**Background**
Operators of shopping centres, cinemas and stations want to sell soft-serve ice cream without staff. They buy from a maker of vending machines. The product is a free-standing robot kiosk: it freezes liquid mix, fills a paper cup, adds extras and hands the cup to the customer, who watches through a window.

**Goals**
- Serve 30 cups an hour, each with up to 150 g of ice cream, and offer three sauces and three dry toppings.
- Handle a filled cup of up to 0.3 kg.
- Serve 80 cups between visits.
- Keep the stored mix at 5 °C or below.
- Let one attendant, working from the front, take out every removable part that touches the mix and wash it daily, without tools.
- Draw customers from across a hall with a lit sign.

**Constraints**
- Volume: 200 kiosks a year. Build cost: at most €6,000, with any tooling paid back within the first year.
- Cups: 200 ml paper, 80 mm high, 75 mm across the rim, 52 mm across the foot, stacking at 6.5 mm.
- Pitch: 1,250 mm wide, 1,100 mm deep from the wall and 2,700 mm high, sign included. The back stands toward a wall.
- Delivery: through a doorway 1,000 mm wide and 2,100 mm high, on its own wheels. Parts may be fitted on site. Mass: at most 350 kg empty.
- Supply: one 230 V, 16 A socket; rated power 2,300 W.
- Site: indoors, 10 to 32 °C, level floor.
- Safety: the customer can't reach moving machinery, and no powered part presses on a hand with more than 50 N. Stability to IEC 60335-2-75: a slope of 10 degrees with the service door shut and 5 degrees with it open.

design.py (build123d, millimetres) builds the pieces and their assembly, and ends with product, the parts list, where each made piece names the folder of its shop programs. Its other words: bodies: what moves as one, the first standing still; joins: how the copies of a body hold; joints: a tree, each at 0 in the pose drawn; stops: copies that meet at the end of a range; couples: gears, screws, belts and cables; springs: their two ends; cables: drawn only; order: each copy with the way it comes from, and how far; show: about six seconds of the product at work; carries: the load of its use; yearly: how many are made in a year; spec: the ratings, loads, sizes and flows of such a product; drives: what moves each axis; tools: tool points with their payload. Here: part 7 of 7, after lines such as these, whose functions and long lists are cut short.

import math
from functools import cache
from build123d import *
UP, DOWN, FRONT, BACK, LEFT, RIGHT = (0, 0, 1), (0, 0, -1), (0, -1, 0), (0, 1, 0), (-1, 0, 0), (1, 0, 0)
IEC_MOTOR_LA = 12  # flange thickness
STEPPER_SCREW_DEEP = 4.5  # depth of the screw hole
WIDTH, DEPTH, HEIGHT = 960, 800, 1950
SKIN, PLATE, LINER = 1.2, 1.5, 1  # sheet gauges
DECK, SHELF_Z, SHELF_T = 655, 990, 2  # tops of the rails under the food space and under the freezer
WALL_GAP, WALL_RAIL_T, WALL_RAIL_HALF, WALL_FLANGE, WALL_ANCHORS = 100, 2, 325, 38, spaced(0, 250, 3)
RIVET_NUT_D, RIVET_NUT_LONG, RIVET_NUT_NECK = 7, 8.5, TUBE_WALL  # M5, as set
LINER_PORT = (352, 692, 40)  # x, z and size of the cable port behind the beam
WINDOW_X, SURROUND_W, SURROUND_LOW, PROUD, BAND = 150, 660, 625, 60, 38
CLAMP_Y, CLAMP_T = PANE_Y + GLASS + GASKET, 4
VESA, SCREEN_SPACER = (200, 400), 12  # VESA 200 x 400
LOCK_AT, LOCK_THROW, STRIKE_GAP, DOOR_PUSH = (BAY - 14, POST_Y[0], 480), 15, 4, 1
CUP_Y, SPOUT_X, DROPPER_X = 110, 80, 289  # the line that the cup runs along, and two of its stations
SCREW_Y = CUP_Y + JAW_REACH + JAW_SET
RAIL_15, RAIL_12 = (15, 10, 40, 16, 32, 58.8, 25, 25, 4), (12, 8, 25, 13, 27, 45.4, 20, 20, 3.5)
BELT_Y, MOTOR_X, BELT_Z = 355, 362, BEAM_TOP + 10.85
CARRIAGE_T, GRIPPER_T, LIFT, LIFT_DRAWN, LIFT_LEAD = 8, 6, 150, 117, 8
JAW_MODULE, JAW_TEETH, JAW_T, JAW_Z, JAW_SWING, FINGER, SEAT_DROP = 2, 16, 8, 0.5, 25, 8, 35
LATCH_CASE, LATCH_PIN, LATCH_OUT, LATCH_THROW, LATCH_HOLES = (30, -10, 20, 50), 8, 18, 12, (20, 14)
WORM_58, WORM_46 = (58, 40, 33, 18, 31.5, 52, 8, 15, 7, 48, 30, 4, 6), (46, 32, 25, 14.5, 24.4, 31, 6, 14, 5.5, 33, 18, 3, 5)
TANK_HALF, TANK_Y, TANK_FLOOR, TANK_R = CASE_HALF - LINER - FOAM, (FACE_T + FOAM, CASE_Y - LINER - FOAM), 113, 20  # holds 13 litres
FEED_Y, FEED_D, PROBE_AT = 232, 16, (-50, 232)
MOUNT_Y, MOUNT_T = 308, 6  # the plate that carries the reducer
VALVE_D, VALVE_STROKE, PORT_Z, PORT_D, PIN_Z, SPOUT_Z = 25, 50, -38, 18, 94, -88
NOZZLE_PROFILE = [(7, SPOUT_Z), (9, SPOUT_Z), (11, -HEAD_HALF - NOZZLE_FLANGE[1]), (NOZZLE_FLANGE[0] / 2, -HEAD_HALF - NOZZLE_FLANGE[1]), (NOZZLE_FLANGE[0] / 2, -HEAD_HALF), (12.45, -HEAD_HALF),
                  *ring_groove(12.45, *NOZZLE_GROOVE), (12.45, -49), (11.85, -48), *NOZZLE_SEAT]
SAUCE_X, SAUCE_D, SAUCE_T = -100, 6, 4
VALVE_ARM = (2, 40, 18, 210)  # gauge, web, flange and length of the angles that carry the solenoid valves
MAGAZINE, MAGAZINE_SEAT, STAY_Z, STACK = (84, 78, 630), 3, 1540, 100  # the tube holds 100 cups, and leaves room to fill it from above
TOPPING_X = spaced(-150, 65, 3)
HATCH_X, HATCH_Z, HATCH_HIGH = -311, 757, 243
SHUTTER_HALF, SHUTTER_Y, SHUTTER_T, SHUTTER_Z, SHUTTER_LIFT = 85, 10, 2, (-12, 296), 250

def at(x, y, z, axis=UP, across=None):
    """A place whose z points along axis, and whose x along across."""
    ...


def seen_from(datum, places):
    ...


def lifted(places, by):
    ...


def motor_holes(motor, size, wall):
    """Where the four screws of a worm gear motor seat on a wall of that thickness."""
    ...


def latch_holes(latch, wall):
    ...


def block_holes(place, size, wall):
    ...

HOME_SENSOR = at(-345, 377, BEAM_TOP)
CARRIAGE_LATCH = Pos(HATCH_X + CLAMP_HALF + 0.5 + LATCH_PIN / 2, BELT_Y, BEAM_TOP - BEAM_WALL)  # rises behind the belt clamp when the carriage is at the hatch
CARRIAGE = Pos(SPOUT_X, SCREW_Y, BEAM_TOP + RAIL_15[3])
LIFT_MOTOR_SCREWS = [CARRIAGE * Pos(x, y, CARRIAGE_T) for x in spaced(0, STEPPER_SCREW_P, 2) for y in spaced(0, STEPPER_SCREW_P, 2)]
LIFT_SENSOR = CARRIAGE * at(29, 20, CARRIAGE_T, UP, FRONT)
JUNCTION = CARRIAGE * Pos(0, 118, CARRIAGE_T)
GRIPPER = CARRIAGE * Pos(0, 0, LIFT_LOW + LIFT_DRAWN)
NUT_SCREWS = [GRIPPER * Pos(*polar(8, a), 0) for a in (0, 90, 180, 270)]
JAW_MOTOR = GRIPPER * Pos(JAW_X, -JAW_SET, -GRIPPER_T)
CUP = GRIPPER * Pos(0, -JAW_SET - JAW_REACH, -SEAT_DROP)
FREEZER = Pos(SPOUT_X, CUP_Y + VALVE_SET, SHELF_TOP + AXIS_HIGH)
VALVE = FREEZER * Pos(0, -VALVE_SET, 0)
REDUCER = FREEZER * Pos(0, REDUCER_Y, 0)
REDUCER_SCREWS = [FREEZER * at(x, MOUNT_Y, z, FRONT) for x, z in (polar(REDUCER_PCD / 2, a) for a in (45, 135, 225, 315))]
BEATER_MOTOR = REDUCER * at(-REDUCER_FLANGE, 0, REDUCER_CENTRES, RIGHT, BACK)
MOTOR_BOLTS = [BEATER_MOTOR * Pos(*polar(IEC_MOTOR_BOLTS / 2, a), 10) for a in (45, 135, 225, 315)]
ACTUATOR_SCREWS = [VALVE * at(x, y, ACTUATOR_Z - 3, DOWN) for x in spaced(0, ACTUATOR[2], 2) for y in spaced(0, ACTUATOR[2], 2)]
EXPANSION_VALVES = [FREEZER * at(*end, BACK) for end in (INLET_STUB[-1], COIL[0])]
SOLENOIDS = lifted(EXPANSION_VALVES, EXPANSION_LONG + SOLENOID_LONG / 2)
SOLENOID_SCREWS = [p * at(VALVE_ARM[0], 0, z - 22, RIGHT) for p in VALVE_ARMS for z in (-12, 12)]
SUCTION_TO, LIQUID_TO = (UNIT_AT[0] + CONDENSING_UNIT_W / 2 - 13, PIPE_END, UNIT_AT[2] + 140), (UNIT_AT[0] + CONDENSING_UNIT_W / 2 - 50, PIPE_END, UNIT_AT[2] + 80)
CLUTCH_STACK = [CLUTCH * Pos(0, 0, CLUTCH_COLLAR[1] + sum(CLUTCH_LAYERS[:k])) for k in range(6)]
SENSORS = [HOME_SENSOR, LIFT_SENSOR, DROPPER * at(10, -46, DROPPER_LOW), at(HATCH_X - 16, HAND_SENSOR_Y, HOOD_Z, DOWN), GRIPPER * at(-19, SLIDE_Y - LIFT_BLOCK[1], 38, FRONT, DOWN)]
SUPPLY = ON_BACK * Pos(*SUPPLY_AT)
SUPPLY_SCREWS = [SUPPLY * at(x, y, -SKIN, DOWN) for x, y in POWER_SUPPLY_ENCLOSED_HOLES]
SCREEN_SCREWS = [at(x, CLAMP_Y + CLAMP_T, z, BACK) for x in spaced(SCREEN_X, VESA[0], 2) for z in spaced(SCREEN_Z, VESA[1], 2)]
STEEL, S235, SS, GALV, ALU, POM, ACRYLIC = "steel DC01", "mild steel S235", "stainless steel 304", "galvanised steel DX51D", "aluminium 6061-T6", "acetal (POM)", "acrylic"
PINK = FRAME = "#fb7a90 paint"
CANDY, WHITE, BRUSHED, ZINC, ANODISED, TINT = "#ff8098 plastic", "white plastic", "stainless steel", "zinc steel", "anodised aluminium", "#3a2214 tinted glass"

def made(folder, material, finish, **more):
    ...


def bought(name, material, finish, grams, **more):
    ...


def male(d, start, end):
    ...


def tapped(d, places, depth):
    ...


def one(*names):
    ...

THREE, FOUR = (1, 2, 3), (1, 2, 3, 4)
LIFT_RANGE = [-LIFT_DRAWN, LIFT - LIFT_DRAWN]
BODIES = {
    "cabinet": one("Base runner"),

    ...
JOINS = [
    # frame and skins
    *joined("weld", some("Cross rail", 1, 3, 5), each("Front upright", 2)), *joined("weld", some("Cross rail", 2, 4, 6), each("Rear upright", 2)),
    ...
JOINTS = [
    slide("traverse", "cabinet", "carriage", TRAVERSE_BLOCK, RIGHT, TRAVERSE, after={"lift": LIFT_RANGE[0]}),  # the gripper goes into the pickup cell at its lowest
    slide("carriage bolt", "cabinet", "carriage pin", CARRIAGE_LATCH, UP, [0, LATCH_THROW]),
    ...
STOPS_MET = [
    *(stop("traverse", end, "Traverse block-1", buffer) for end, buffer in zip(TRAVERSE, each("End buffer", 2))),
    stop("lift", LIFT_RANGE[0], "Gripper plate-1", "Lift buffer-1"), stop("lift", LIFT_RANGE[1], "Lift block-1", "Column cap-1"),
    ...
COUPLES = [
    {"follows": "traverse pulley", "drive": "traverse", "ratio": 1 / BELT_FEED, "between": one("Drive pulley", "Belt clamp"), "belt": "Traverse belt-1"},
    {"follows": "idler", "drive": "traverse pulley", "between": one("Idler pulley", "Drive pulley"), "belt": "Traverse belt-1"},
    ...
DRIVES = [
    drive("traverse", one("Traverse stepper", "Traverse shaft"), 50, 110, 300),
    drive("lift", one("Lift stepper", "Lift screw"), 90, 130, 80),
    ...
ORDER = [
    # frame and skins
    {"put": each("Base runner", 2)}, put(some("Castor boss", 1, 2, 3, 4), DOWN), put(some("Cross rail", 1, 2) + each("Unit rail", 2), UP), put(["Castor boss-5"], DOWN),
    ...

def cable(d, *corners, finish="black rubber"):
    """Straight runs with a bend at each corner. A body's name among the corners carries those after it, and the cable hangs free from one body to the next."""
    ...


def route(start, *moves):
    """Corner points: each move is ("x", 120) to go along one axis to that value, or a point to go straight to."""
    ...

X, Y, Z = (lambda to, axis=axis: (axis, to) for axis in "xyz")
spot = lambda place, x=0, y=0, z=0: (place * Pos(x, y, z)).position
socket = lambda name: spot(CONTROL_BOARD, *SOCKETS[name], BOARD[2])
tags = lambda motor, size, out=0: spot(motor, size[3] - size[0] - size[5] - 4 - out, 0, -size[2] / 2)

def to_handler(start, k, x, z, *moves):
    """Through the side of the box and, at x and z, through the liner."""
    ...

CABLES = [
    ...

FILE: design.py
    cable(3, *to_handler(socket("home sensor"), 2, LINER_PORT[0] - 5, LINER_PORT[1] + 11, Y(404), X(-375), Z(spot(HOME_SENSOR, z=3).Z), Y(HOME_SENSOR.position.Y), X(spot(HOME_SENSOR, -5).X))),
    cable(3, *to_handler(socket("carriage bolt"), 0, LINER_PORT[0] + 1, LINER_PORT[1] + 7, Y(394), X(310), Y(BELT_Y), X(spot(CARRIAGE_LATCH, LATCH_CASE[0] / 2).X))),
    cable(3, *to_handler(socket("work light"), 4, LINER_PORT[0] + 7, LINER_PORT[1] + 10, Y(398), X(388), Z(SHELF_Z - 3), Y(218), X(200))),
    cable(4, "carriage", *route(spot(CARRIAGE, 21, 0, -34.6), X(SPOUT_X + 44), Z(spot(JUNCTION, z=14).Z), Y(JUNCTION.position.Y + 22), X(SPOUT_X + 20))),
    cable(2.5, "carriage", *route(spot(LIFT_SENSOR, -5, 0, 3), Y(SCREW_Y + 45), (SPOUT_X + 42, SCREW_Y + 70, spot(JUNCTION, z=10).Z), Y(JUNCTION.position.Y + 6), X(SPOUT_X + 20))),
    cable(3, "carriage", *route(spot(JUNCTION, -20, 0, 14), X(SPOUT_X - 70), Y(SCREW_Y + 50)), "gripper", *route(tags(JAW_MOTOR, WORM_46, 20) + Vector(0, 25, 0), tags(JAW_MOTOR, WORM_46, 20), tags(JAW_MOTOR, WORM_46))),
    cable(2.5, "carriage", *route(spot(JUNCTION, -20, -5, 17), X(SPOUT_X - 55), Y(SCREW_Y + 75)), "gripper", *route(spot(SENSORS[4], 0, -36, 3) + Vector(0, 25, 0), spot(SENSORS[4], 0, -36, 3), spot(SENSORS[4], 0, -4, 3))),
]

station = lambda x: x - SPOUT_X
SHOW = [
    {"move": {"lock": LOCK_THROW}, "seconds": 0.2},
    {"move": {"door": 110, "traverse": station(DROPPER_X), "lift": 30}, "seconds": 1.2},
    {"move": {"scroll 1": 360, "beater": 360, "agitator": 180}, "seconds": 0.6},
    {"move": {"lift": -30}, "seconds": 0.4},
    {"move": {"traverse": 0, "lift": 30, "beater": 720, "agitator": 360}, "seconds": 0.7},
    {"move": {"valve": VALVE_STROKE, "beater": 1440, "lift": -20}, "seconds": 1},
    {"move": {"valve": 0, "beater": 1800, "traverse": SAUCE_X}, "seconds": 0.6},
    {"move": {f"pump {k}": 360 for k in THREE}, "seconds": 0.4},
    {"move": {"traverse": station(TOPPING_X[1]), **{f"auger {k}": 360 for k in THREE}}, "seconds": 0.8},
    {"move": {"lift": LIFT_RANGE[0]}, "seconds": 0.4},
    {"move": {"traverse": station(HATCH_X)}, "seconds": 0.6},
    {"move": {"door": 0, "carriage bolt": LATCH_THROW, "right jaw": JAW_SWING}, "seconds": 0.9},
    {"move": {"lock": 0, "shutter bolt": LATCH_THROW}, "seconds": 0.2},
    {"move": {"hatch": SHUTTER_LIFT}, "seconds": 1.3},
]

product = {
    "name": "Soft-serve ice cream vending kiosk",
    "yearly": 200,
    "pieces": {
        "Front upright": made("front_upright", S235, FRAME),
        "Rear upright": made("rear_upright", S235, FRAME),
        "Cross rail": made("cross_rail", S235, FRAME),
        "Beam rail": made("beam_rail", S235, FRAME),
        "Box rail": made("box_rail", S235, FRAME),
        "Unit rail": made("unit_rail", S235, FRAME),
        "Deck rail": made("deck_rail", S235, FRAME),
        "Shelf rail": made("shelf_rail", S235, FRAME),
        "Base runner": made("base_runner", S235, FRAME),
        "Top runner": made("top_runner", S235, FRAME),
        "Crush sleeve": made("crush_sleeve", S235, FRAME),
        "Castor boss": made("castor_boss", S235, FRAME),
        "Left skin": made("left_skin", STEEL, PINK),
        "Right skin": made("right_skin", STEEL, PINK),
        "Floor plate": made("floor_plate", STEEL, PINK),
        "Top plate": made("top_plate", STEEL, PINK),
        "Front ring": made("front_ring", STEEL, PINK),
        "Rear ring": made("rear_ring", STEEL, PINK),
        "Rear panel": made("rear_panel", STEEL, PINK),
        "Wall rail": made("wall_rail", GALV, ZINC),
        "Wall nut": bought("hexagon weld nut M8, DIN 929", "mild steel S235", "steel", 6, threads=tapped(8, [Pos(0, 0, 6.5)], 6.5)),
        "Wall bolt": {"bought": "ISO4017 M8x16"},
        "Door face": made("door_face", STEEL, PINK),
        "Left rim": made("left_rim", STEEL, PINK),
        "Right rim": made("right_rim", STEEL, PINK),
        "Surround face": made("surround_face", "ABS", PINK),
        "Roof shell": made("roof_shell", STEEL, PINK),
        "Roof front": made("roof_front", STEEL, PINK),
        "Roof back": made("roof_back", STEEL, PINK),
        "Roof lid": made("roof_lid", STEEL, PINK),
        "Strike": made("strike", STEEL, PINK),
        "Cable tab": made("cable_tab", STEEL, PINK),
        "Neck": made("neck", STEEL, "dark grey paint"),
        "Hinge bar": made("hinge_bar", S235, PINK),
        "Surround block": made("surround_block", "ABS", WHITE),
        "Surround screw": {"bought": "TAPPING 4.2x25"},
        "Pane gasket": made("pane_gasket", "foam", "black rubber"),
        "Pane clamp": made("pane_clamp", STEEL, "black paint"),
        "Liner floor": made("liner_floor", SS, BRUSHED),
        "Liner wall": made("liner_wall", SS, BRUSHED),
        "Shelf": made("shelf", SS, BRUSHED),
        "Trough": made("trough", SS, BRUSHED),
        "Drip grid": made("drip_grid", SS, BRUSHED),
        "Pan fork": made("pan_fork", SS, BRUSHED),
        "Drain stub": made("drain_stub", SS, BRUSHED),
        "Baffle": made("baffle", STEEL, PINK),
        "Light pane": made("light_pane", ACRYLIC, "clear"),
        "Light tunnel": made("light_tunnel", ACRYLIC, "#ffdcf0 plastic"),
        "Light ring": made("light_ring", ACRYLIC, "#ffa8dc plastic"),
        "Sign backing": made("sign_backing", ACRYLIC, "white plastic"),
        "Ice dot": made("ice_dot", ACRYLIC, CANDY),
        "Ice hook": made("ice_hook", ACRYLIC, CANDY),
        "Ice stem": made("ice_stem", ACRYLIC, CANDY),
        "Ice tick": made("ice_tick", ACRYLIC, CANDY),
        "Ice sweep": made("ice_sweep", ACRYLIC, CANDY),
        "Cream hook": made("cream_hook", ACRYLIC, CANDY),
        "Cream body": made("cream_body", ACRYLIC, CANDY),
        "Drip upper": made("drip_upper", ACRYLIC, CANDY),
        "Drip lower": made("drip_lower", ACRYLIC, CANDY),

        "Tree left": made("tree_left", ACRYLIC, CANDY),
        "Tree right": made("tree_right", ACRYLIC, CANDY),
        "Long stroke": made("long_stroke", ACRYLIC, CANDY),
        "Short stroke": made("short_stroke", ACRYLIC, CANDY),
        "Swirl": made("swirl", ACRYLIC, CANDY),
        "Castor stem": bought("swivel castor 60 x 24 nylon, stem M12 x 25, 200 kg", "zinc steel", "zinc steel", 85, threads=[male(12, (0, 0, 0), (0, 0, 25))]),
        "Castor fork": bought("swivel castor 60 x 24 nylon, stem M12 x 25, 200 kg", "zinc steel", "zinc steel", 110),
        "Castor wheel": bought("swivel castor 60 x 24 nylon, stem M12 x 25, 200 kg", "pa6", "#101c1c plastic", 63),
        "Levelling foot": bought("levelling foot M12 x 90, base 64, 400 kg", "pa6", "black plastic", 35),
        "Foot stud": bought("levelling foot M12 x 90, base 64, 400 kg", "zinc steel", "zinc steel", 85, threads=[male(12, (0, 0, 6), (0, 0, 90))]),
        "Body leaf": bought("die-cast cabinet hinge 65 x 56, opens 180 degrees, 40 kg a pair", "zinc alloy", "#5a605e paint", 80),
        "Door leaf": bought("die-cast cabinet hinge 65 x 56, opens 180 degrees, 40 kg a pair", "zinc alloy", "#5a605e paint", 65),
        "Foot nut": {"bought": "ISO4035 M12"},
        "Body hinge screw": {"bought": "ISO10642 M5x16"},
        "Door hinge screw": {"bought": "ISO10642 M5x16"},
        "Door seal": bought("self-adhesive EPDM foam door seal 10 x 4.5", "foam", "#c9566c rubber", 40),
        "Neon strip": bought("polyurethane LED neon strip 6 x 12, 24 V 20 W", "TPU", "#ffe6fa plastic", 330),
        "Pane": bought("tempered bronze-tinted glass 6 mm, cut and drilled to size", "glass", TINT, 11400),
        "Screen case": bought("32 inch touch panel computer with cellular modem, 24 V 60 W, VESA 200 x 400", "aluminium", "#26383c paint", 7000, threads=tapped(6, lifted(SCREEN_SCREWS, -CLAMP_T - SCREEN_SPACER), 14)),
        "Screen glass": bought("32 inch touch panel computer with cellular modem, 24 V 60 W, VESA 200 x 400", "glass", "#ffbdb8 plastic", 2500),
        "Screen spacer": bought("aluminium spacer 12 x 6.4 x 12", "aluminium", "aluminium", 2.6),
        "Screen screw": {"bought": "ISO7380 M6x25"},
        "Pane bar": made("pane_bar", S235, PINK),
        "Sill bar": made("sill_bar", S235, PINK),
        "Setting block": bought("EPDM glazing block 40 x 8 x 4", "rubber", "black rubber", 1.5),
        "Cable bracket": made("cable_bracket", SS, BRUSHED),
        "Bracket screw": {"bought": "ISO7380 M5x12"},
        "Cable grip": bought("push-in rubber cable entry that grips five cables, for a 40 hole", "rubber", "black rubber", 13),
        "Clamp screw": {"bought": "ISO7380 M5x12"},
        "Light panel": bought("LED light panel 450 x 187, 24 V 15 W", "acrylic", "white plastic", 700),
        "Work light": bought("sealed LED strip 240 long, 24 V 4 W", "silicone", "white plastic", 25),
        "Lock case": bought("motor bolt lock 24 V 8 W, 80 N, throw 15, sprung shut, with door interlock contact and pull-cable release", "zinc steel", "zinc steel", 260),
        "Lock bolt": bought("motor bolt lock 24 V 8 W, 80 N, throw 15, sprung shut, with door interlock contact and pull-cable release", "stainless steel 304", "steel", 30),
        "Lock screw": {"bought": "ISO7380 M5x40"},
        "Release case": bought("key release M22 x 1 with pull cable, stroke 15", "zinc alloy", "chrome", 110, threads=[male(22, (0, 0, -1), (0, 0, -15))]),
        "Release plug": bought("key release M22 x 1 with pull cable, stroke 15", "brass", "chrome", 55),
        "Inlet": bought("mains inlet IEC C20, 250 V 16 A, screw flange", "pa6", "black plastic", 22),
        "Inlet boot": bought("insulating boot for a C20 inlet", "rubber", "black rubber", 9),
        "Inlet screw": {"bought": "TAPPING 4.2x9.5"},
        "Speaker": bought("boxed loudspeaker 100 x 44, 8 ohm 5 W", "abs", "black plastic", 70),
        "Speaker screw": {"bought": "TAPPING 4.2x9.5"},
        "Waste pan": bought("stainless gastronorm pan GN 1/9 x 100", "stainless steel 304", "stainless steel", 350),
        "Pan screw": {"bought": "TAPPING 4.2x9.5"},
        "Dust mat": bought("coarse filter foam 10 ppi, 556 x 129 x 8", "foam", "dark grey", 17),
        "Fan frame": bought("axial fan with brushless motor, 120 x 25, 24 V 4 W, 135 m3/h", "pbt, glass-filled", "black plastic", 101.5),
        "Fan rotor": bought("axial fan with brushless motor, 120 x 25, 24 V 4 W, 135 m3/h", "pbt, glass-filled", "dark grey plastic", 70),
        "Fan screw": {"bought": "TAPPING 5.5x9.5"},
        "Fan guard": bought("wire finger guard 120, chrome plated", "mild steel S235", "chrome", 30),
        "Guard screw": {"bought": "TAPPING 5.5x9.5"},
        "Condenser": bought("condensing unit R404A with fan motor, filter drier, pressure switches and thermal cut-out, 230 V 850 W, cools 1400 W at -10 C", "zinc steel", "zinc steel", 12850),
        "Condenser fan": bought("condensing unit R404A with fan motor, filter drier, pressure switches and thermal cut-out, 230 V 850 W, cools 1400 W at -10 C", "aluminium", "aluminium", 152),
        "Compressor": bought("condensing unit R404A with fan motor, filter drier, pressure switches and thermal cut-out, 230 V 850 W, cools 1400 W at -10 C", "mild steel S235", "black steel", 15500),
        "Unit pipes": bought("condensing unit R404A with fan motor, filter drier, pressure switches and thermal cut-out, 230 V 850 W, cools 1400 W at -10 C", "copper", "copper", 498),
        "Unit bolt": {"bought": "ISO4762 M8x50"},
        "Unit nut": bought("hexagon weld nut M8, DIN 929", "mild steel S235", "steel", 6, threads=tapped(8, [Pos(0, 0, 6.5)], 6.5)),
        "Roof nut": bought("hexagon weld nut M8, DIN 929", "mild steel S235", "steel", 6, threads=tapped(8, [Pos(0, 0, 6.5)], 6.5)),
        "Roof bolt": {"bought": "ISO4762 M8x50"},
        "Roof lid screw": {"bought": "TAPPING 4.2x9.5"},
        "Sign screw": {"bought": "ISO7380 M6x16"},
        "Rivet nut": bought("flush steel rivet nut M5 for a 7 hole in a 2 wall, as set", "zinc steel", "zinc steel", 1.6, threads=tapped(5, [Pos(0, 0, -RIVET_NUT_NECK)], RIVET_NUT_LONG - RIVET_NUT_NECK)),
        "Liner screw": {"bought": "ISO7380 M5x12"},
        "Shelf screw": {"bought": "ISO7380 M5x12"},
        "Panel screw": {"bought": "ISO7380 M5x12"},
        "Beam bolt": {"bought": "ISO4762 M6x55"},
        "Beam nut": {"bought": "ISO7040 M6"},
        "Liner grommet": bought("rubber grommet for a 40 hole", "rubber", "black rubber", 4),
        "Face grommet": bought("rubber cable bush for a 7 hole, 5 long", "rubber", "black rubber", 0.3),
        "Clamp bush": bought("rubber cable bush for a 7 hole, 5 long", "rubber", "black rubber", 0.3),
        "Roof grommet": bought("rubber grommet for a 20 hole", "rubber", "black rubber", 2),
        "Release bush": bought("rubber cable bush for a 9 hole, 6 long", "rubber", "black rubber", 0.5),
        "Baffle grommet": bought("rubber cable bush for a 20 hole, 8 long", "rubber", "black rubber", 2),
        "Bay gland": bought("push-in rubber cable entry that grips seven cables, for a 50 hole", "rubber", "black rubber", 13),
        "Beam": made("beam", "aluminium 6063-T6", ANODISED),
        "Traverse rail": bought("profile rail and carriage miniature 15, long, 660 long, 6.37 kN", "bearing steel", "ground steel", 700),
        "Traverse block": bought("profile rail and carriage miniature 15, long, 660 long, 6.37 kN", "bearing steel", "ground steel", 92, threads=tapped(3, block_holes(Pos(), RAIL_15, 0), RAIL_15[8])),
        "Traverse rail screw": {"bought": "ISO4762 M3x12"},
        "End buffer": bought("rubber buffer 12 x 11, stud M4 x 6", "rubber", "black rubber", 3, threads=[male(4, (0, 0, 0), (0, 0, -6))]),
        "Lift buffer": bought("rubber buffer 12 x 11, stud M4 x 6", "rubber", "black rubber", 3, threads=[male(4, (0, 0, 0), (0, 0, -6))]),
        "Traverse stepper": bought("stepper motor NEMA 23, 56 long, 2.8 A, 1.2 N m, D shaft 6.35", "laminated steel", "black paint", 694),
        "Traverse shaft": bought("stepper motor NEMA 23, 56 long, 2.8 A, 1.2 N m, D shaft 6.35", "stainless steel 303", "ground steel", 6),
        "Traverse motor screw": {"bought": "ISO4762 M5x10"},
        "Drive pulley": bought("timing pulley HTD 3M, 20 teeth, 9 mm belt, bore 6.35", "aluminium 6061", "aluminium", 10.6, threads=tapped(3, [at(7.2, 0, 3.75, RIGHT)], 4)),
        "Drive pulley screw": {"bought": "ISO4026 M3x4"},
        "Idler pulley": bought("idler pulley HTD 3M, 20 teeth, on two sealed ball bearings, bore 5", "aluminium 6061", "aluminium", 9),
        "Idler axle": bought("idler pulley HTD 3M, 20 teeth, on two sealed ball bearings, bore 5", "bearing steel", "steel", 5),
        "Idler screw": {"bought": "ISO7380 M5x30"},
        "Idler nut": bought("hexagon flange nut M5, DIN 6923, stainless", "stainless steel 304", "stainless steel", 2.0, threads=tapped(5, [Pos(0, 0, 5)], 5)),
        "Traverse belt": bought("timing belt round-tooth 3 mm, 9 wide, 1518 long, 506 teeth", "rubber", "black rubber", 30, flexible=True),
        "Carriage plate": made("carriage_plate", ALU, ANODISED),
        "Carriage screw": {"bought": "ISO4762 M3x8"},
        "Belt clamp": made("belt_clamp", "PA12", "black plastic"),
        "Clamp insert": {"bought": "INSERT M3x4"},
        "Clamp bolt": {"bought": "ISO4762 M3x8"},
        "Lift stepper": bought("stepper motor NEMA 17, 1.7 A, 0.42 N m, with lead screw Tr8 x 8 x 200 and tapped flange nut", "laminated steel", "black paint", 274, threads=tapped(3, lifted(seen_from(CARRIAGE, LIFT_MOTOR_SCREWS), -CARRIAGE_T), STEPPER_SCREW_DEEP)),
        "Lift screw": bought("stepper motor NEMA 17, 1.7 A, 0.42 N m, with lead screw Tr8 x 8 x 200 and tapped flange nut", "stainless steel 304", "rolled steel", 67),
        "Lift nut": bought("stepper motor NEMA 17, 1.7 A, 0.42 N m, with lead screw Tr8 x 8 x 200 and tapped flange nut", "brass", "brass", 14, threads=tapped(3, seen_from(GRIPPER, NUT_SCREWS), 3.5)),
        "Lift motor screw": {"bought": "ISO4762 M3x12"},
        "Column": made("column", ALU, ANODISED),
        "Column screw": {"bought": "ISO4762 M5x18"},
        "Column cap": made("column_cap", "aluminium 5052-H32", ANODISED),
        "Cap screw": {"bought": "ISO7380 M4x12"},
        "Shield": made("shield", "PC", "clear"),
        "Shield screw": {"bought": "ISO7380 M5x12"},
        "Bolt case": bought("solenoid bolt 24 V 6 W, 15 N, pin 8, throw 12, sprung out, with a safety contact that closes when it is out", "zinc steel", "zinc steel", 210, threads=tapped(4, latch_holes(Pos(), 0), 8)),
        "Bolt pin": bought("solenoid bolt 24 V 6 W, 15 N, pin 8, throw 12, sprung out, with a safety contact that closes when it is out", "stainless steel 430", "steel", 22),
        "Shutter bolt screw": {"bought": "ISO7380 M4x8"},
        "Carriage bolt screw": {"bought": "ISO7380 M4x12"},
        "Lift rail": bought("profile rail and carriage miniature 12, long, 200 long, 3.72 kN", "bearing steel", "ground steel", 130),
        "Lift slide": bought("profile rail and carriage miniature 12, long, 200 long, 3.72 kN", "bearing steel", "ground steel", 54, threads=tapped(3, block_holes(Pos(), RAIL_12, 0), RAIL_12[8])),
        "Lift rail screw": {"bought": "ISO4762 M3x10"},
        "Junction box": bought("sealed junction box, three ports", "pa6", "black plastic", 45),
        "Loop clamp": bought("self-adhesive nylon clamp for two cables of 5", "pa6", "white plastic", 3),
        "Junction screw": {"bought": "ISO4762 M4x12"},
        "Lift block": made("lift_block", ALU, ANODISED),
        "Slide screw": {"bought": "ISO4762 M3x8"},
        "Gripper plate": made("gripper_plate", ALU, ANODISED),
        "Block screw": {"bought": "ISO4762 M4x14"},
        "Nut screw": {"bought": "ISO4762 M3x10"},
        "Jaw motor": bought("DC worm gear motor size 46, 24 V 0.2 A, 10 rpm, 1 N m, D shaft 6", "zinc alloy", "zinc alloy", 155, threads=tapped(3, motor_holes(Pos(), WORM_46, 0), WORM_46[12])),
        "Jaw shaft": bought("DC worm gear motor size 46, 24 V 0.2 A, 10 rpm, 1 N m, D shaft 6", "steel", "steel", 8),
        "Jaw motor screw": {"bought": "ISO4762 M3x6"},
        "Right jaw": made("right_jaw", POM, WHITE),
        "Left jaw": made("left_jaw", POM, WHITE),
        "Jaw set screw": {"bought": "ISO4026 M4x10"},
        "Jaw stop": {"bought": "ISO2338 6x14"},
        "Jaw pin": made("jaw_pin", "stainless steel 303", BRUSHED),
        "Jaw clip": {"bought": "DIN6799 5"},
        "Cup seat": made("cup_seat", SS, BRUSHED),
        "Seat screw": {"bought": "ISO7380 M4x8"},
        "Cup": bought("paper cup 200 ml, rim 75", "card", "white", 6, prop=True),
        "Sensor": bought("flat diffuse photoelectric sensor 8 x 25, 24 V NPN, range set from 5 to 300", "pbt", "orange plastic", 6),
        "Sensor screw": {"bought": "ISO7380 M3x12"},
        "Freezer base": made("freezer_base", SS, BRUSHED),
        "Freezer face": made("freezer_face", SS, BRUSHED),
        "Barrel": made("barrel", SS, BRUSHED),
        "Jacket": made("jacket", SS, BRUSHED),
        "Tank floor": made("tank_floor", SS, BRUSHED),
        "Tank deck": made("tank_deck", SS, BRUSHED),
        "Tank lid": made("tank_lid", SS, BRUSHED),
        "Tank bridge": made("tank_bridge", SS, BRUSHED),
        "Bridge stud": bought("projection weld screw M5 x 12, DIN 34817, stainless A2", "stainless steel 304", "stainless steel", 4, threads=[male(5, (0, 0, 1), (0, 0, 12))]),
        "Bridge nut": bought("knurled nut M5, DIN 467, stainless", "stainless steel 304", "stainless steel", 10, threads=tapped(5, [Pos(0, 0, 5)], 5)),
        "Agitator motor": bought("DC worm gear motor size 58, 24 V 0.6 A, 60 rpm, 1 N m, D shaft 8", "zinc alloy", "zinc alloy", 390, threads=tapped(4, motor_holes(Pos(), WORM_58, 0), WORM_58[12])),
        "Agitator shaft": bought("DC worm gear motor size 58, 24 V 0.6 A, 60 rpm, 1 N m, D shaft 8", "stainless steel 304", "steel", 18.7),
        "Agitator motor screw": {"bought": "ISO7380 M4x6"},
        "Agitator hub": made("agitator_hub", SS, BRUSHED),
        "Agitator set screw": bought("knurled thumb screw M4 x 12, stainless", "stainless steel 304", "stainless steel", 10, threads=[male(4, (0, 0, 0), (0, 0, -12))]),
        "Paddle": made("paddle", SS, BRUSHED),
        "Casing": made("casing", SS, BRUSHED),
        "Casing side": made("casing_side", SS, BRUSHED),
        "Head": made("head", POM, WHITE),
        "Valve bracket": made("valve_bracket", SS, BRUSHED),
        "Valve cover": made("valve_cover", SS, BRUSHED),
        "Sauce bracket": made("sauce_bracket", SS, BRUSHED),
        "Reducer mount": made("reducer_mount", "mild steel S235", ZINC),
        "Drip pan": made("drip_pan", POM, WHITE),
        "Jacket ring": made("jacket_ring", SS, BRUSHED),
        "Rear cap": made("rear_cap", SS, BRUSHED),
        "Feed tube": made("feed_tube", SS, BRUSHED),
        "Air tube": made("air_tube", POM, WHITE),
        "Tank half": made("tank_half", SS, BRUSHED),
        "Tank coil": made("tank_coil", "copper", "copper"),
        "Inlet stub": made("inlet_stub", "copper", "copper"),
        "Outlet stub": made("outlet_stub", "copper", "copper"),
        "Guide wire": made("guide_wire", SS, BRUSHED),
        "Tank feed": made("tank_feed", "copper", "copper"),
        "Tank return": made("tank_return", "copper", "copper"),
        "Suction line": made("suction_line", "copper", "copper"),
        "Liquid line": made("liquid_line", "copper", "copper"),
        "Lagging": bought("slit self-sealing foam pipe lagging, 10 bore, 6 wall", "foam", "black rubber", 25),
        "Suction sleeve": bought("copper brazing sleeve 3/8 inch", "copper", "copper", 4),
        "Liquid sleeve": bought("copper brazing sleeve 1/4 inch", "copper", "copper", 3),
        "Expansion valve": bought("thermostatic expansion valve R404A, 1.5 kW, brazed 1/4 inch", "brass", "brass", 160),
        "Tank expansion valve": bought("thermostatic expansion valve R404A, 0.3 kW, brazed 1/4 inch", "brass", "brass", 160),
        "Solenoid valve": bought("refrigerant solenoid valve, normally shut, 45 bar, coil 24 V 8 W, copper tails 1/4 inch", "brass", "brass", 260, threads=tapped(4, lifted(seen_from(SOLENOIDS[0], SOLENOID_SCREWS[:2]), -VALVE_ARM[0]), 8)),
        "Valve arm": made("valve_arm", SS, BRUSHED),
        "Solenoid screw": {"bought": "ISO7380 M4x8"},
        "Liquid tee": bought("copper brazing tee 1/4 inch", "copper", "copper", 13),
        "Suction tee": bought("copper brazing tee 3/8 x 3/8 x 1/4 inch", "copper", "copper", 18),
        "Pressure regulator": bought("evaporating pressure regulator R404A, set to 4.4 bar (-3 C), brazed 1/4 inch", "brass", "brass", 350),
        "Pipe bracket": made("pipe_bracket", GALV, ZINC),
        "Suction clip": bought("pipe clip 22, P shape to DIN 3016, stainless band 12 x 0.5", "stainless steel 304", "stainless steel", 7, flexible=True),
        "Liquid clip": bought("pipe clip 6.4, P shape to DIN 3016, lined stainless band 12 x 0.5", "stainless steel 304", "stainless steel", 3, flexible=True),
        "Pipe screw": {"bought": "TAPPING 4.2x9.5"},
        "Pipe seal": made("pipe_seal", "rubber EPDM", "black rubber"),
        "Foam": bought("two-part polyurethane foaming resin, poured", "polyurethane resin", "#e8d9a0 plastic", 600),
        "Mix probe": bought("stainless float switch with NTC thermistor and a plug in its top, stem 8 x 300", "stainless steel 304", "stainless steel", 85, threads=[male(8, (0, 0, 0), (0, 0, 14))]),
        "Barrel probe": bought("NTC thermistor 10k in a stainless sleeve 6 x 28", "stainless steel 304", "stainless steel", 4),
        "Probe grommet": bought("rubber grommet for a 9 hole", "rubber", "black rubber", 0.5),
        "Probe nut": bought("knurled nut M8, DIN 467, stainless", "stainless steel 304", "stainless steel", 38, threads=tapped(8, [Pos(0, 0, 8)], 8)),
        "Freezer screw": {"bought": "ISO7380 M6x8"},
        "Mount screw": {"bought": "ISO4017 M6x20"},
        "Mount nut": {"bought": "CLINCH M6"},
        "Reducer case": bought("worm reducer size 50, 7.5:1, hollow output 25 with spigot 70, IEC 80 B14 input, 71 N m", "aluminium", "#3b6ea5 paint", 2100, threads=tapped(8, lifted(seen_from(REDUCER, REDUCER_SCREWS), -MOUNT_T), 14)),
        "Reducer wheel": bought("worm reducer size 50, 7.5:1, hollow output 25 with spigot 70, IEC 80 B14 input, 71 N m", "phosphor bronze", "bronze", 1000),
        "Reducer worm": bought("worm reducer size 50, 7.5:1, hollow output 25 with spigot 70, IEC 80 B14 input, 71 N m", "steel C45", "steel", 400),
        "Reducer screw": {"bought": "ISO7380 M8x16"},
        "Beater motor": bought("IEC induction motor 80 B14, 0.75 kW, 1400 rpm, 230 V in delta, 3.3 A", "aluminium", "grey paint", 8360, threads=tapped(6, lifted(seen_from(BEATER_MOTOR, MOTOR_BOLTS), -10), IEC_MOTOR_LA)),
        "Motor cowl": bought("IEC induction motor 80 B14, 0.75 kW, 1400 rpm, 230 V in delta, 3.3 A", "mild steel", "black paint", 285),
        "Motor shaft": bought("IEC induction motor 80 B14, 0.75 kW, 1400 rpm, 230 V in delta, 3.3 A", "steel C45", "steel", 855),
        "Motor bolt": {"bought": "ISO4017 M6x20"},
        "Drive shaft": made("drive_shaft", "stainless steel 303", BRUSHED),
        "Drive key": bought("parallel key 8 x 7 x 56, DIN 6885 A", "steel C45", "steel", 24),
        "Circlip": bought("external circlip 25 x 1.2, DIN 471", "spring steel", "black steel", 2, flexible=True),
        "Shaft seal": bought("V-ring for a 20 shaft, type A, food-grade FKM", "rubber", "black rubber", 2),
        "Rear bush": bought("plain bush 20 x 23 x 15, food-grade polymer", "acetal (POM)", "#2f63b0 plastic", 2),
        "Front bush": bought("flanged plain bush 16 x 18 x 17, flange 24, food-grade polymer", "acetal (POM)", "#2f63b0 plastic", 2),
        "Beater shaft": made("beater_shaft", SS, BRUSHED),
        "Spider": made("spider", SS, BRUSHED),
        "Helix": made("helix", SS, BRUSHED),
        "Blade": made("blade", POM, "#d9b44a plastic"),
        "Blade spring": made("blade_spring", "stainless spring steel 301", BRUSHED, flexible=True),
        "Head stud": bought("weld stud M8 x 35, ISO 13918 PT, stainless A2", "stainless steel 304", "stainless steel", 14, threads=[male(8, (0, 0, 2), (0, 0, 35))]),
        "Face stud": bought("projection weld screw M5 x 12, DIN 34817, stainless A2", "stainless steel 304", "stainless steel", 4, threads=[male(5, (0, 0, 1), (0, 0, 12))]),
        "Face nut": bought("hexagon flange nut M5, DIN 6923, stainless", "stainless steel 304", "stainless steel", 2.0, threads=tapped(5, [Pos(0, 0, 5)], 5)),
        "Star knob": bought("star knob 40, M8 threaded bush, DIN 6336", "pa6, glass-filled", "black plastic", 20.5, threads=tapped(8, [at(0, 0, 0, DOWN)], 14)),
        "Head ring": {"bought": "ORING 112x3.5", "material": "silicone", "finish": "red rubber"},
        "Piston": made("piston", POM, WHITE),
        "Piston ring": {"bought": "ORING 20x3", "material": "silicone", "finish": "red rubber"},
        "Nose ring": {"bought": "ORING 10x2.5", "material": "silicone", "finish": "red rubber"},
        "Nozzle ring": {"bought": "ORING 20x3", "material": "silicone", "finish": "red rubber"},
        "Nozzle screw": bought("knurled thumb screw M5 x 16, stainless", "stainless steel 304", "stainless steel", 16, threads=[male(5, (0, 0, 0), (0, 0, -16))]),
        "Nozzle": made("nozzle", POM, WHITE),
        "Actuator case": bought("electric linear actuator 24 V 1.2 A, 300 N, 20 mm/s, stroke 50, with end switches and capacitor return", "aluminium", "aluminium", 480, threads=tapped(4, lifted(seen_from(VALVE, ACTUATOR_SCREWS), -3), 10)),
        "Actuator rod": bought("electric linear actuator 24 V 1.2 A, 300 N, 20 mm/s, stroke 50, with end switches and capacitor return", "stainless steel 304", "steel", 100),
        "Actuator screw": {"bought": "ISO7380 M4x10"},
        "Release screw": bought("knurled thumb screw M5 x 25, stainless", "stainless steel 304", "stainless steel", 17, threads=[male(5, (0, 0, 0), (0, 0, -25))]),
        "Sauce nozzle": made("sauce_nozzle", SS, BRUSHED),
        "Dropper base": made("dropper_base", ALU, ANODISED),
        "Dropper top": made("dropper_top", ALU, ANODISED),
        "Dropper post": made("dropper_post", ALU, ANODISED),
        "Post screw": {"bought": "ISO7380 M5x18"},
        "Dropper screw": {"bought": "ISO7380 M5x10"},
        "Scroll bush": bought("flanged plain bush 8 x 10 x 8, flange 15, plastic", "acetal (POM)", "#2f63b0 plastic", 0.6),
        "Scroll": made("scroll", POM, WHITE),
        "Spindle": bought("stainless pin 8 x 50 with half-length taper grooves, ISO 8745", "stainless steel 303", "ground steel", 19.7),
        "Scroll pin": {"bought": "ISO2338 8x16"},
        "Scroll pulley": bought("timing pulley HTD 3M, 24 teeth, 9 mm belt, bore 8", "aluminium 6061", "aluminium", 14, threads=tapped(3, [at(8, 0, 3.75, RIGHT)], 4)),
        "Scroll pulley screw": {"bought": "ISO4026 M3x4"},
        "Dropper belt": bought("timing belt round-tooth 3 mm, 9 wide, endless, 426 long, 142 teeth", "rubber", "black rubber", 8, flexible=True),
        "Tensioner pulley": bought("idler pulley HTD 3M, 24 teeth, on two sealed ball bearings, bore 5", "aluminium 6061", "aluminium", 13),
        "Tensioner axle": bought("idler pulley HTD 3M, 24 teeth, on two sealed ball bearings, bore 5", "bearing steel", "steel", 8),
        "Tensioner screw": {"bought": "ISO7380 M5x40"},
        "Tensioner nut": bought("hexagon flange nut M5, DIN 6923, stainless", "stainless steel 304", "stainless steel", 2.0, threads=tapped(5, [Pos(0, 0, 5)], 5)),
        "Dropper motor": bought("DC worm gear motor size 58, 24 V 0.6 A, 60 rpm, 1 N m, D shaft 8", "zinc alloy", "zinc alloy", 390, threads=tapped(4, motor_holes(Pos(), WORM_58, 0), WORM_58[12])),
        "Dropper shaft": bought("DC worm gear motor size 58, 24 V 0.6 A, 60 rpm, 1 N m, D shaft 8", "steel", "steel", 18.7),
        "Dropper motor screw": {"bought": "ISO7380 M4x10"},
        "Scroll set screw": {"bought": "ISO4026 M4x10"},
        "Magazine": made("magazine", ACRYLIC, "clear"),
        "Magazine stay": made("magazine_stay", SS, BRUSHED),
        "Stay screw": {"bought": "ISO7380 M5x12"},
        "Cup stack": bought(f"stack of {STACK} paper cups 200 ml", "card", "white", 6 * STACK, prop=True),
        "Auger housing": made("auger_housing", POM, WHITE),
        "Auger": made("auger", POM, WHITE),
        "Hopper": made("hopper", ACRYLIC, "clear"),
        "Hopper lid": made("hopper_lid", POM, WHITE),
        "Thumb screw": bought("knurled thumb screw M5 x 12, stainless", "stainless steel 304", "stainless steel", 15, threads=[male(5, (0, 0, 0), (0, 0, -12))]),
        "Hopper screw": bought("knurled thumb screw M5 x 25, stainless", "stainless steel 304", "stainless steel", 17, threads=[male(5, (0, 0, 0), (0, 0, -25))]),
        "Auger bracket": made("auger_bracket", SS, BRUSHED),
        "Auger motor": bought("DC worm gear motor size 58, 24 V 0.6 A, 60 rpm, 1 N m, D shaft 8", "zinc alloy", "zinc alloy", 390, threads=tapped(4, motor_holes(Pos(), WORM_58, 0), WORM_58[12])),
        "Auger shaft": bought("DC worm gear motor size 58, 24 V 0.6 A, 60 rpm, 1 N m, D shaft 8", "steel", "steel", 18.7),
        "Auger motor screw": {"bought": "ISO7380 M4x6"},
        "Auger set screw": {"bought": "ISO4026 M4x10"},
        "Pump panel": made("pump_panel", SS, BRUSHED),
        "Pump": bought("peristaltic pump with gear motor 24 V 0.4 A, 100 rpm, 150 ml/min", "zinc alloy", "#3b6ea5 plastic", 190),
        "Pump rotor": bought("peristaltic pump with gear motor 24 V 0.4 A, 100 rpm, 150 ml/min", "acetal (POM)", "white plastic", 15),
        "Pump screw": {"bought": "ISO7380 M3x8"},
        "Pump nut": {"bought": "CLINCH M3"},
        "Pump panel screw": {"bought": "ISO7380 M5x12"},
        "Stop button": bought("emergency stop button, latching mushroom head 40, two NC contacts 24 V 3 A, for a 22 hole", "pa6", "red plastic", 30, threads=[male(22, (0, 0, -1), (0, 0, -12))]),
        "Wash button": bought("hold-to-run push button, one NO contact 24 V 3 A, for a 22 hole", "pa6", "#2f63b0 plastic", 22, threads=[male(22, (0, 0, -1), (0, 0, -11))]),
        "Ring nut": bought("plastic ring nut M22 x 1", "pa6", "black plastic", 2.5, threads=tapped(22, [Pos(0, 0, 8)], 8)),
        "Bottle rack": made("bottle_rack", SS, BRUSHED),
        "Bottle": bought("HDPE sauce bottle 0.8 litre with dip tube", "HDPE", "#f2ece0 plastic", 55),
        "Deck screw": {"bought": "ISO7380 M5x8"},
        "Deck nut": {"bought": "CLINCH M5"},
        "Shutter": made("shutter", STEEL, "#d2ae5c paint"),
        "Hatch lining": made("hatch_lining", ACRYLIC, "#6b5530 plastic"),
        "Left guide": made("left_guide", POM, WHITE),
        "Right guide": made("right_guide", POM, WHITE),
        "Rack": made("rack", POM, WHITE),
        "Shutter stop": made("shutter_stop", POM, WHITE),
        "Hatch frame": made("hatch_frame", S235, PINK),
        "Guide screw": {"bought": "ISO7380 M5x18"},
        "Hatch bracket screw": {"bought": "ISO7380 M5x20"},
        "Rack stud": bought("weld stud M4 x 12, ISO 13918 PT, steel 4.8, copper plated", "mild steel S235", "copper plated steel", 1, threads=[male(4, (0, 0, 2), (0, 0, 12))]),
        "Rack nut": bought("hexagon flange nut M4, DIN 6923, stainless", "stainless steel 304", "stainless steel", 1.6, threads=tapped(4, [Pos(0, 0, 4.6)], 4.6)),
        "Hatch bracket": made("hatch_bracket", SS, BRUSHED),
        "Bolt plate": made("bolt_plate", SS, BRUSHED),
        "Hatch motor": bought("DC worm gear motor size 58, 24 V 0.6 A, 60 rpm, 1 N m, D shaft 8", "zinc alloy", "zinc alloy", 390, threads=tapped(4, motor_holes(Pos(), WORM_58, 0), WORM_58[12])),
        "Hatch shaft": bought("DC worm gear motor size 58, 24 V 0.6 A, 60 rpm, 1 N m, D shaft 8", "steel", "steel", 18.7),
        "Hatch motor screw": {"bought": "ISO7380 M4x6"},
        "Clutch hub": made("clutch_hub", "stainless steel 303", BRUSHED),
        "Clutch set screw": {"bought": "ISO4026 M4x10"},
        "Clutch lining": made("clutch_lining", "cork", "brown"),
        "Pinion": made("pinion", POM, WHITE),
        "Clutch washer": made("clutch_washer", SS, BRUSHED),
        "Clutch spring": made("clutch_spring", SS, BRUSHED),
        "Clutch nut": {"bought": "ISO7040 M12"},
        "Hood": made("hood", SS, BRUSHED),
        "Hood back": made("hood_back", SS, BRUSHED),
        "Hood screw": {"bought": "ISO7380 M5x12"},
        "Electrical box": made("electrical_box", GALV, ZINC),
        "Box lid": made("box_lid", GALV, ZINC),
        "Box screw": {"bought": "ISO7380 M5x12"},
        "Box lid screw": {"bought": "TAPPING 4.2x9.5"},
        "Box grommet": bought("rubber grommet for a 50 hole", "rubber", "black rubber", 7),
        "Power supply": bought("enclosed power supply 24 V 350 W, 14.6 A, 215 x 115 x 30", "aluminium", "aluminium", 760, threads=tapped(4, lifted(seen_from(SUPPLY, SUPPLY_SCREWS), -SKIN), 4)),
        "Terminal cover": bought("enclosed power supply 24 V 350 W, 14.6 A, 215 x 115 x 30", "pc", "clear", 2.6),
        "Supply screw": {"bought": "ISO7380 M4x4"},
        "Inverter": bought("frequency inverter 230 V one phase, 0.75 kW, 4.2 A, Modbus", "abs", "dark grey plastic", 950),
        "Stepper driver": bought("stepper driver 24 V, 1 to 4.2 A, step and direction", "aluminium", "black paint", 230),
        "Din rail": bought("DIN rail 35 x 7.5, 230 long", "zinc steel", "zinc steel", 75),
        "Gear screw": {"bought": "TAPPING 4.2x9.5"},
        "Breaker": bought("enclosed earth-leakage circuit breaker and main switch, 2 pole, 230 V 16 A, 30 mA, IP54", "pa6", "white plastic", 380),
        "Breaker screw": {"bought": "TAPPING 4.2x9.5"},
        "Contactor": bought("contactor 4 pole, 230 V 25 A, coil 24 V 4 W, with rail clip", "pa6", "light grey plastic", 220),
        "Terminals": bought("terminal block, three poles of four clamps, 230 V 32 A, with rail clip", "pa6", "light grey plastic", 120),
        "Earth block": bought("earth terminal block, eight clamps, 32 A, with rail clip", "pa6", "#8fbf3f plastic", 90),
        "Earth stud": {"bought": "STUD M5x12"},
        "Earth tag": bought("crimp ring terminal M5 for 2.5 mm2", "copper", "tin", 1),
        "Earth nut": bought("hexagon flange nut M5, DIN 6923, stainless", "stainless steel 304", "stainless steel", 2.0, threads=tapped(5, [Pos(0, 0, 5)], 5)),
        "Frame earth screw": {"bought": "ISO7380 M5x10"},
        "Door earth screw": {"bought": "ISO7380 M5x8"},
        "Freezer earth screw": {"bought": "ISO7380 M5x6"},
        "Standoff": {"bought": "STANDOFF M3x8"},
        "Control board": made("control_board", "FR4", "green"),
        "Board screw": {"bought": "ISO7380 M3x8"},
    },
    "bodies": BODIES,
    "joins": JOINS,
    "joints": JOINTS,
    "stops": STOPS_MET,
    "couples": COUPLES,
    "springs": [{"copy": "Clutch spring-1", "from": ["hatch pinion", CLUTCH_STACK[4].position], "to": ["hatch pinion", CLUTCH_STACK[5].position]}],
    "drives": DRIVES,
    "tools": [{"on": "Cup seat-1", "at": CUP.position, "payload_kg": 0.3}],
    "carries": [{"on": one("Tank floor"), "newtons": 150}],  # 13 litres of mix
    "cables": CABLES,
    "order": ORDER,
    "show": SHOW,
    "spec": {
        "grams": 285000,
        "size": [None, PROUD + DEPTH + WALL_GAP, None],
        "volts": 230,
        "watts": 2300,
        "mates": [["Screen case-1", "VESA 200x400"]],
        "flows": [
            {"of": "ice cream mix", "bar": 0.5, "in": spot(FREEZER, 0, FEED_Y, TANK_FLOOR), "out": spot(VALVE, z=NOZZLE_PROFILE[0][1] + 2), "open": {"valve": VALVE_STROKE}, "shut": {"valve": 0}, "bore": 8},
            *({"of": "refrigerant R404A", "bar": 18, "in": spot(valve, z=-12), "out": Vector(SUCTION_TO) + Vector(0, 12, 0), "bore": 4} for valve in EXPANSION_VALVES),
        ],
    },
}
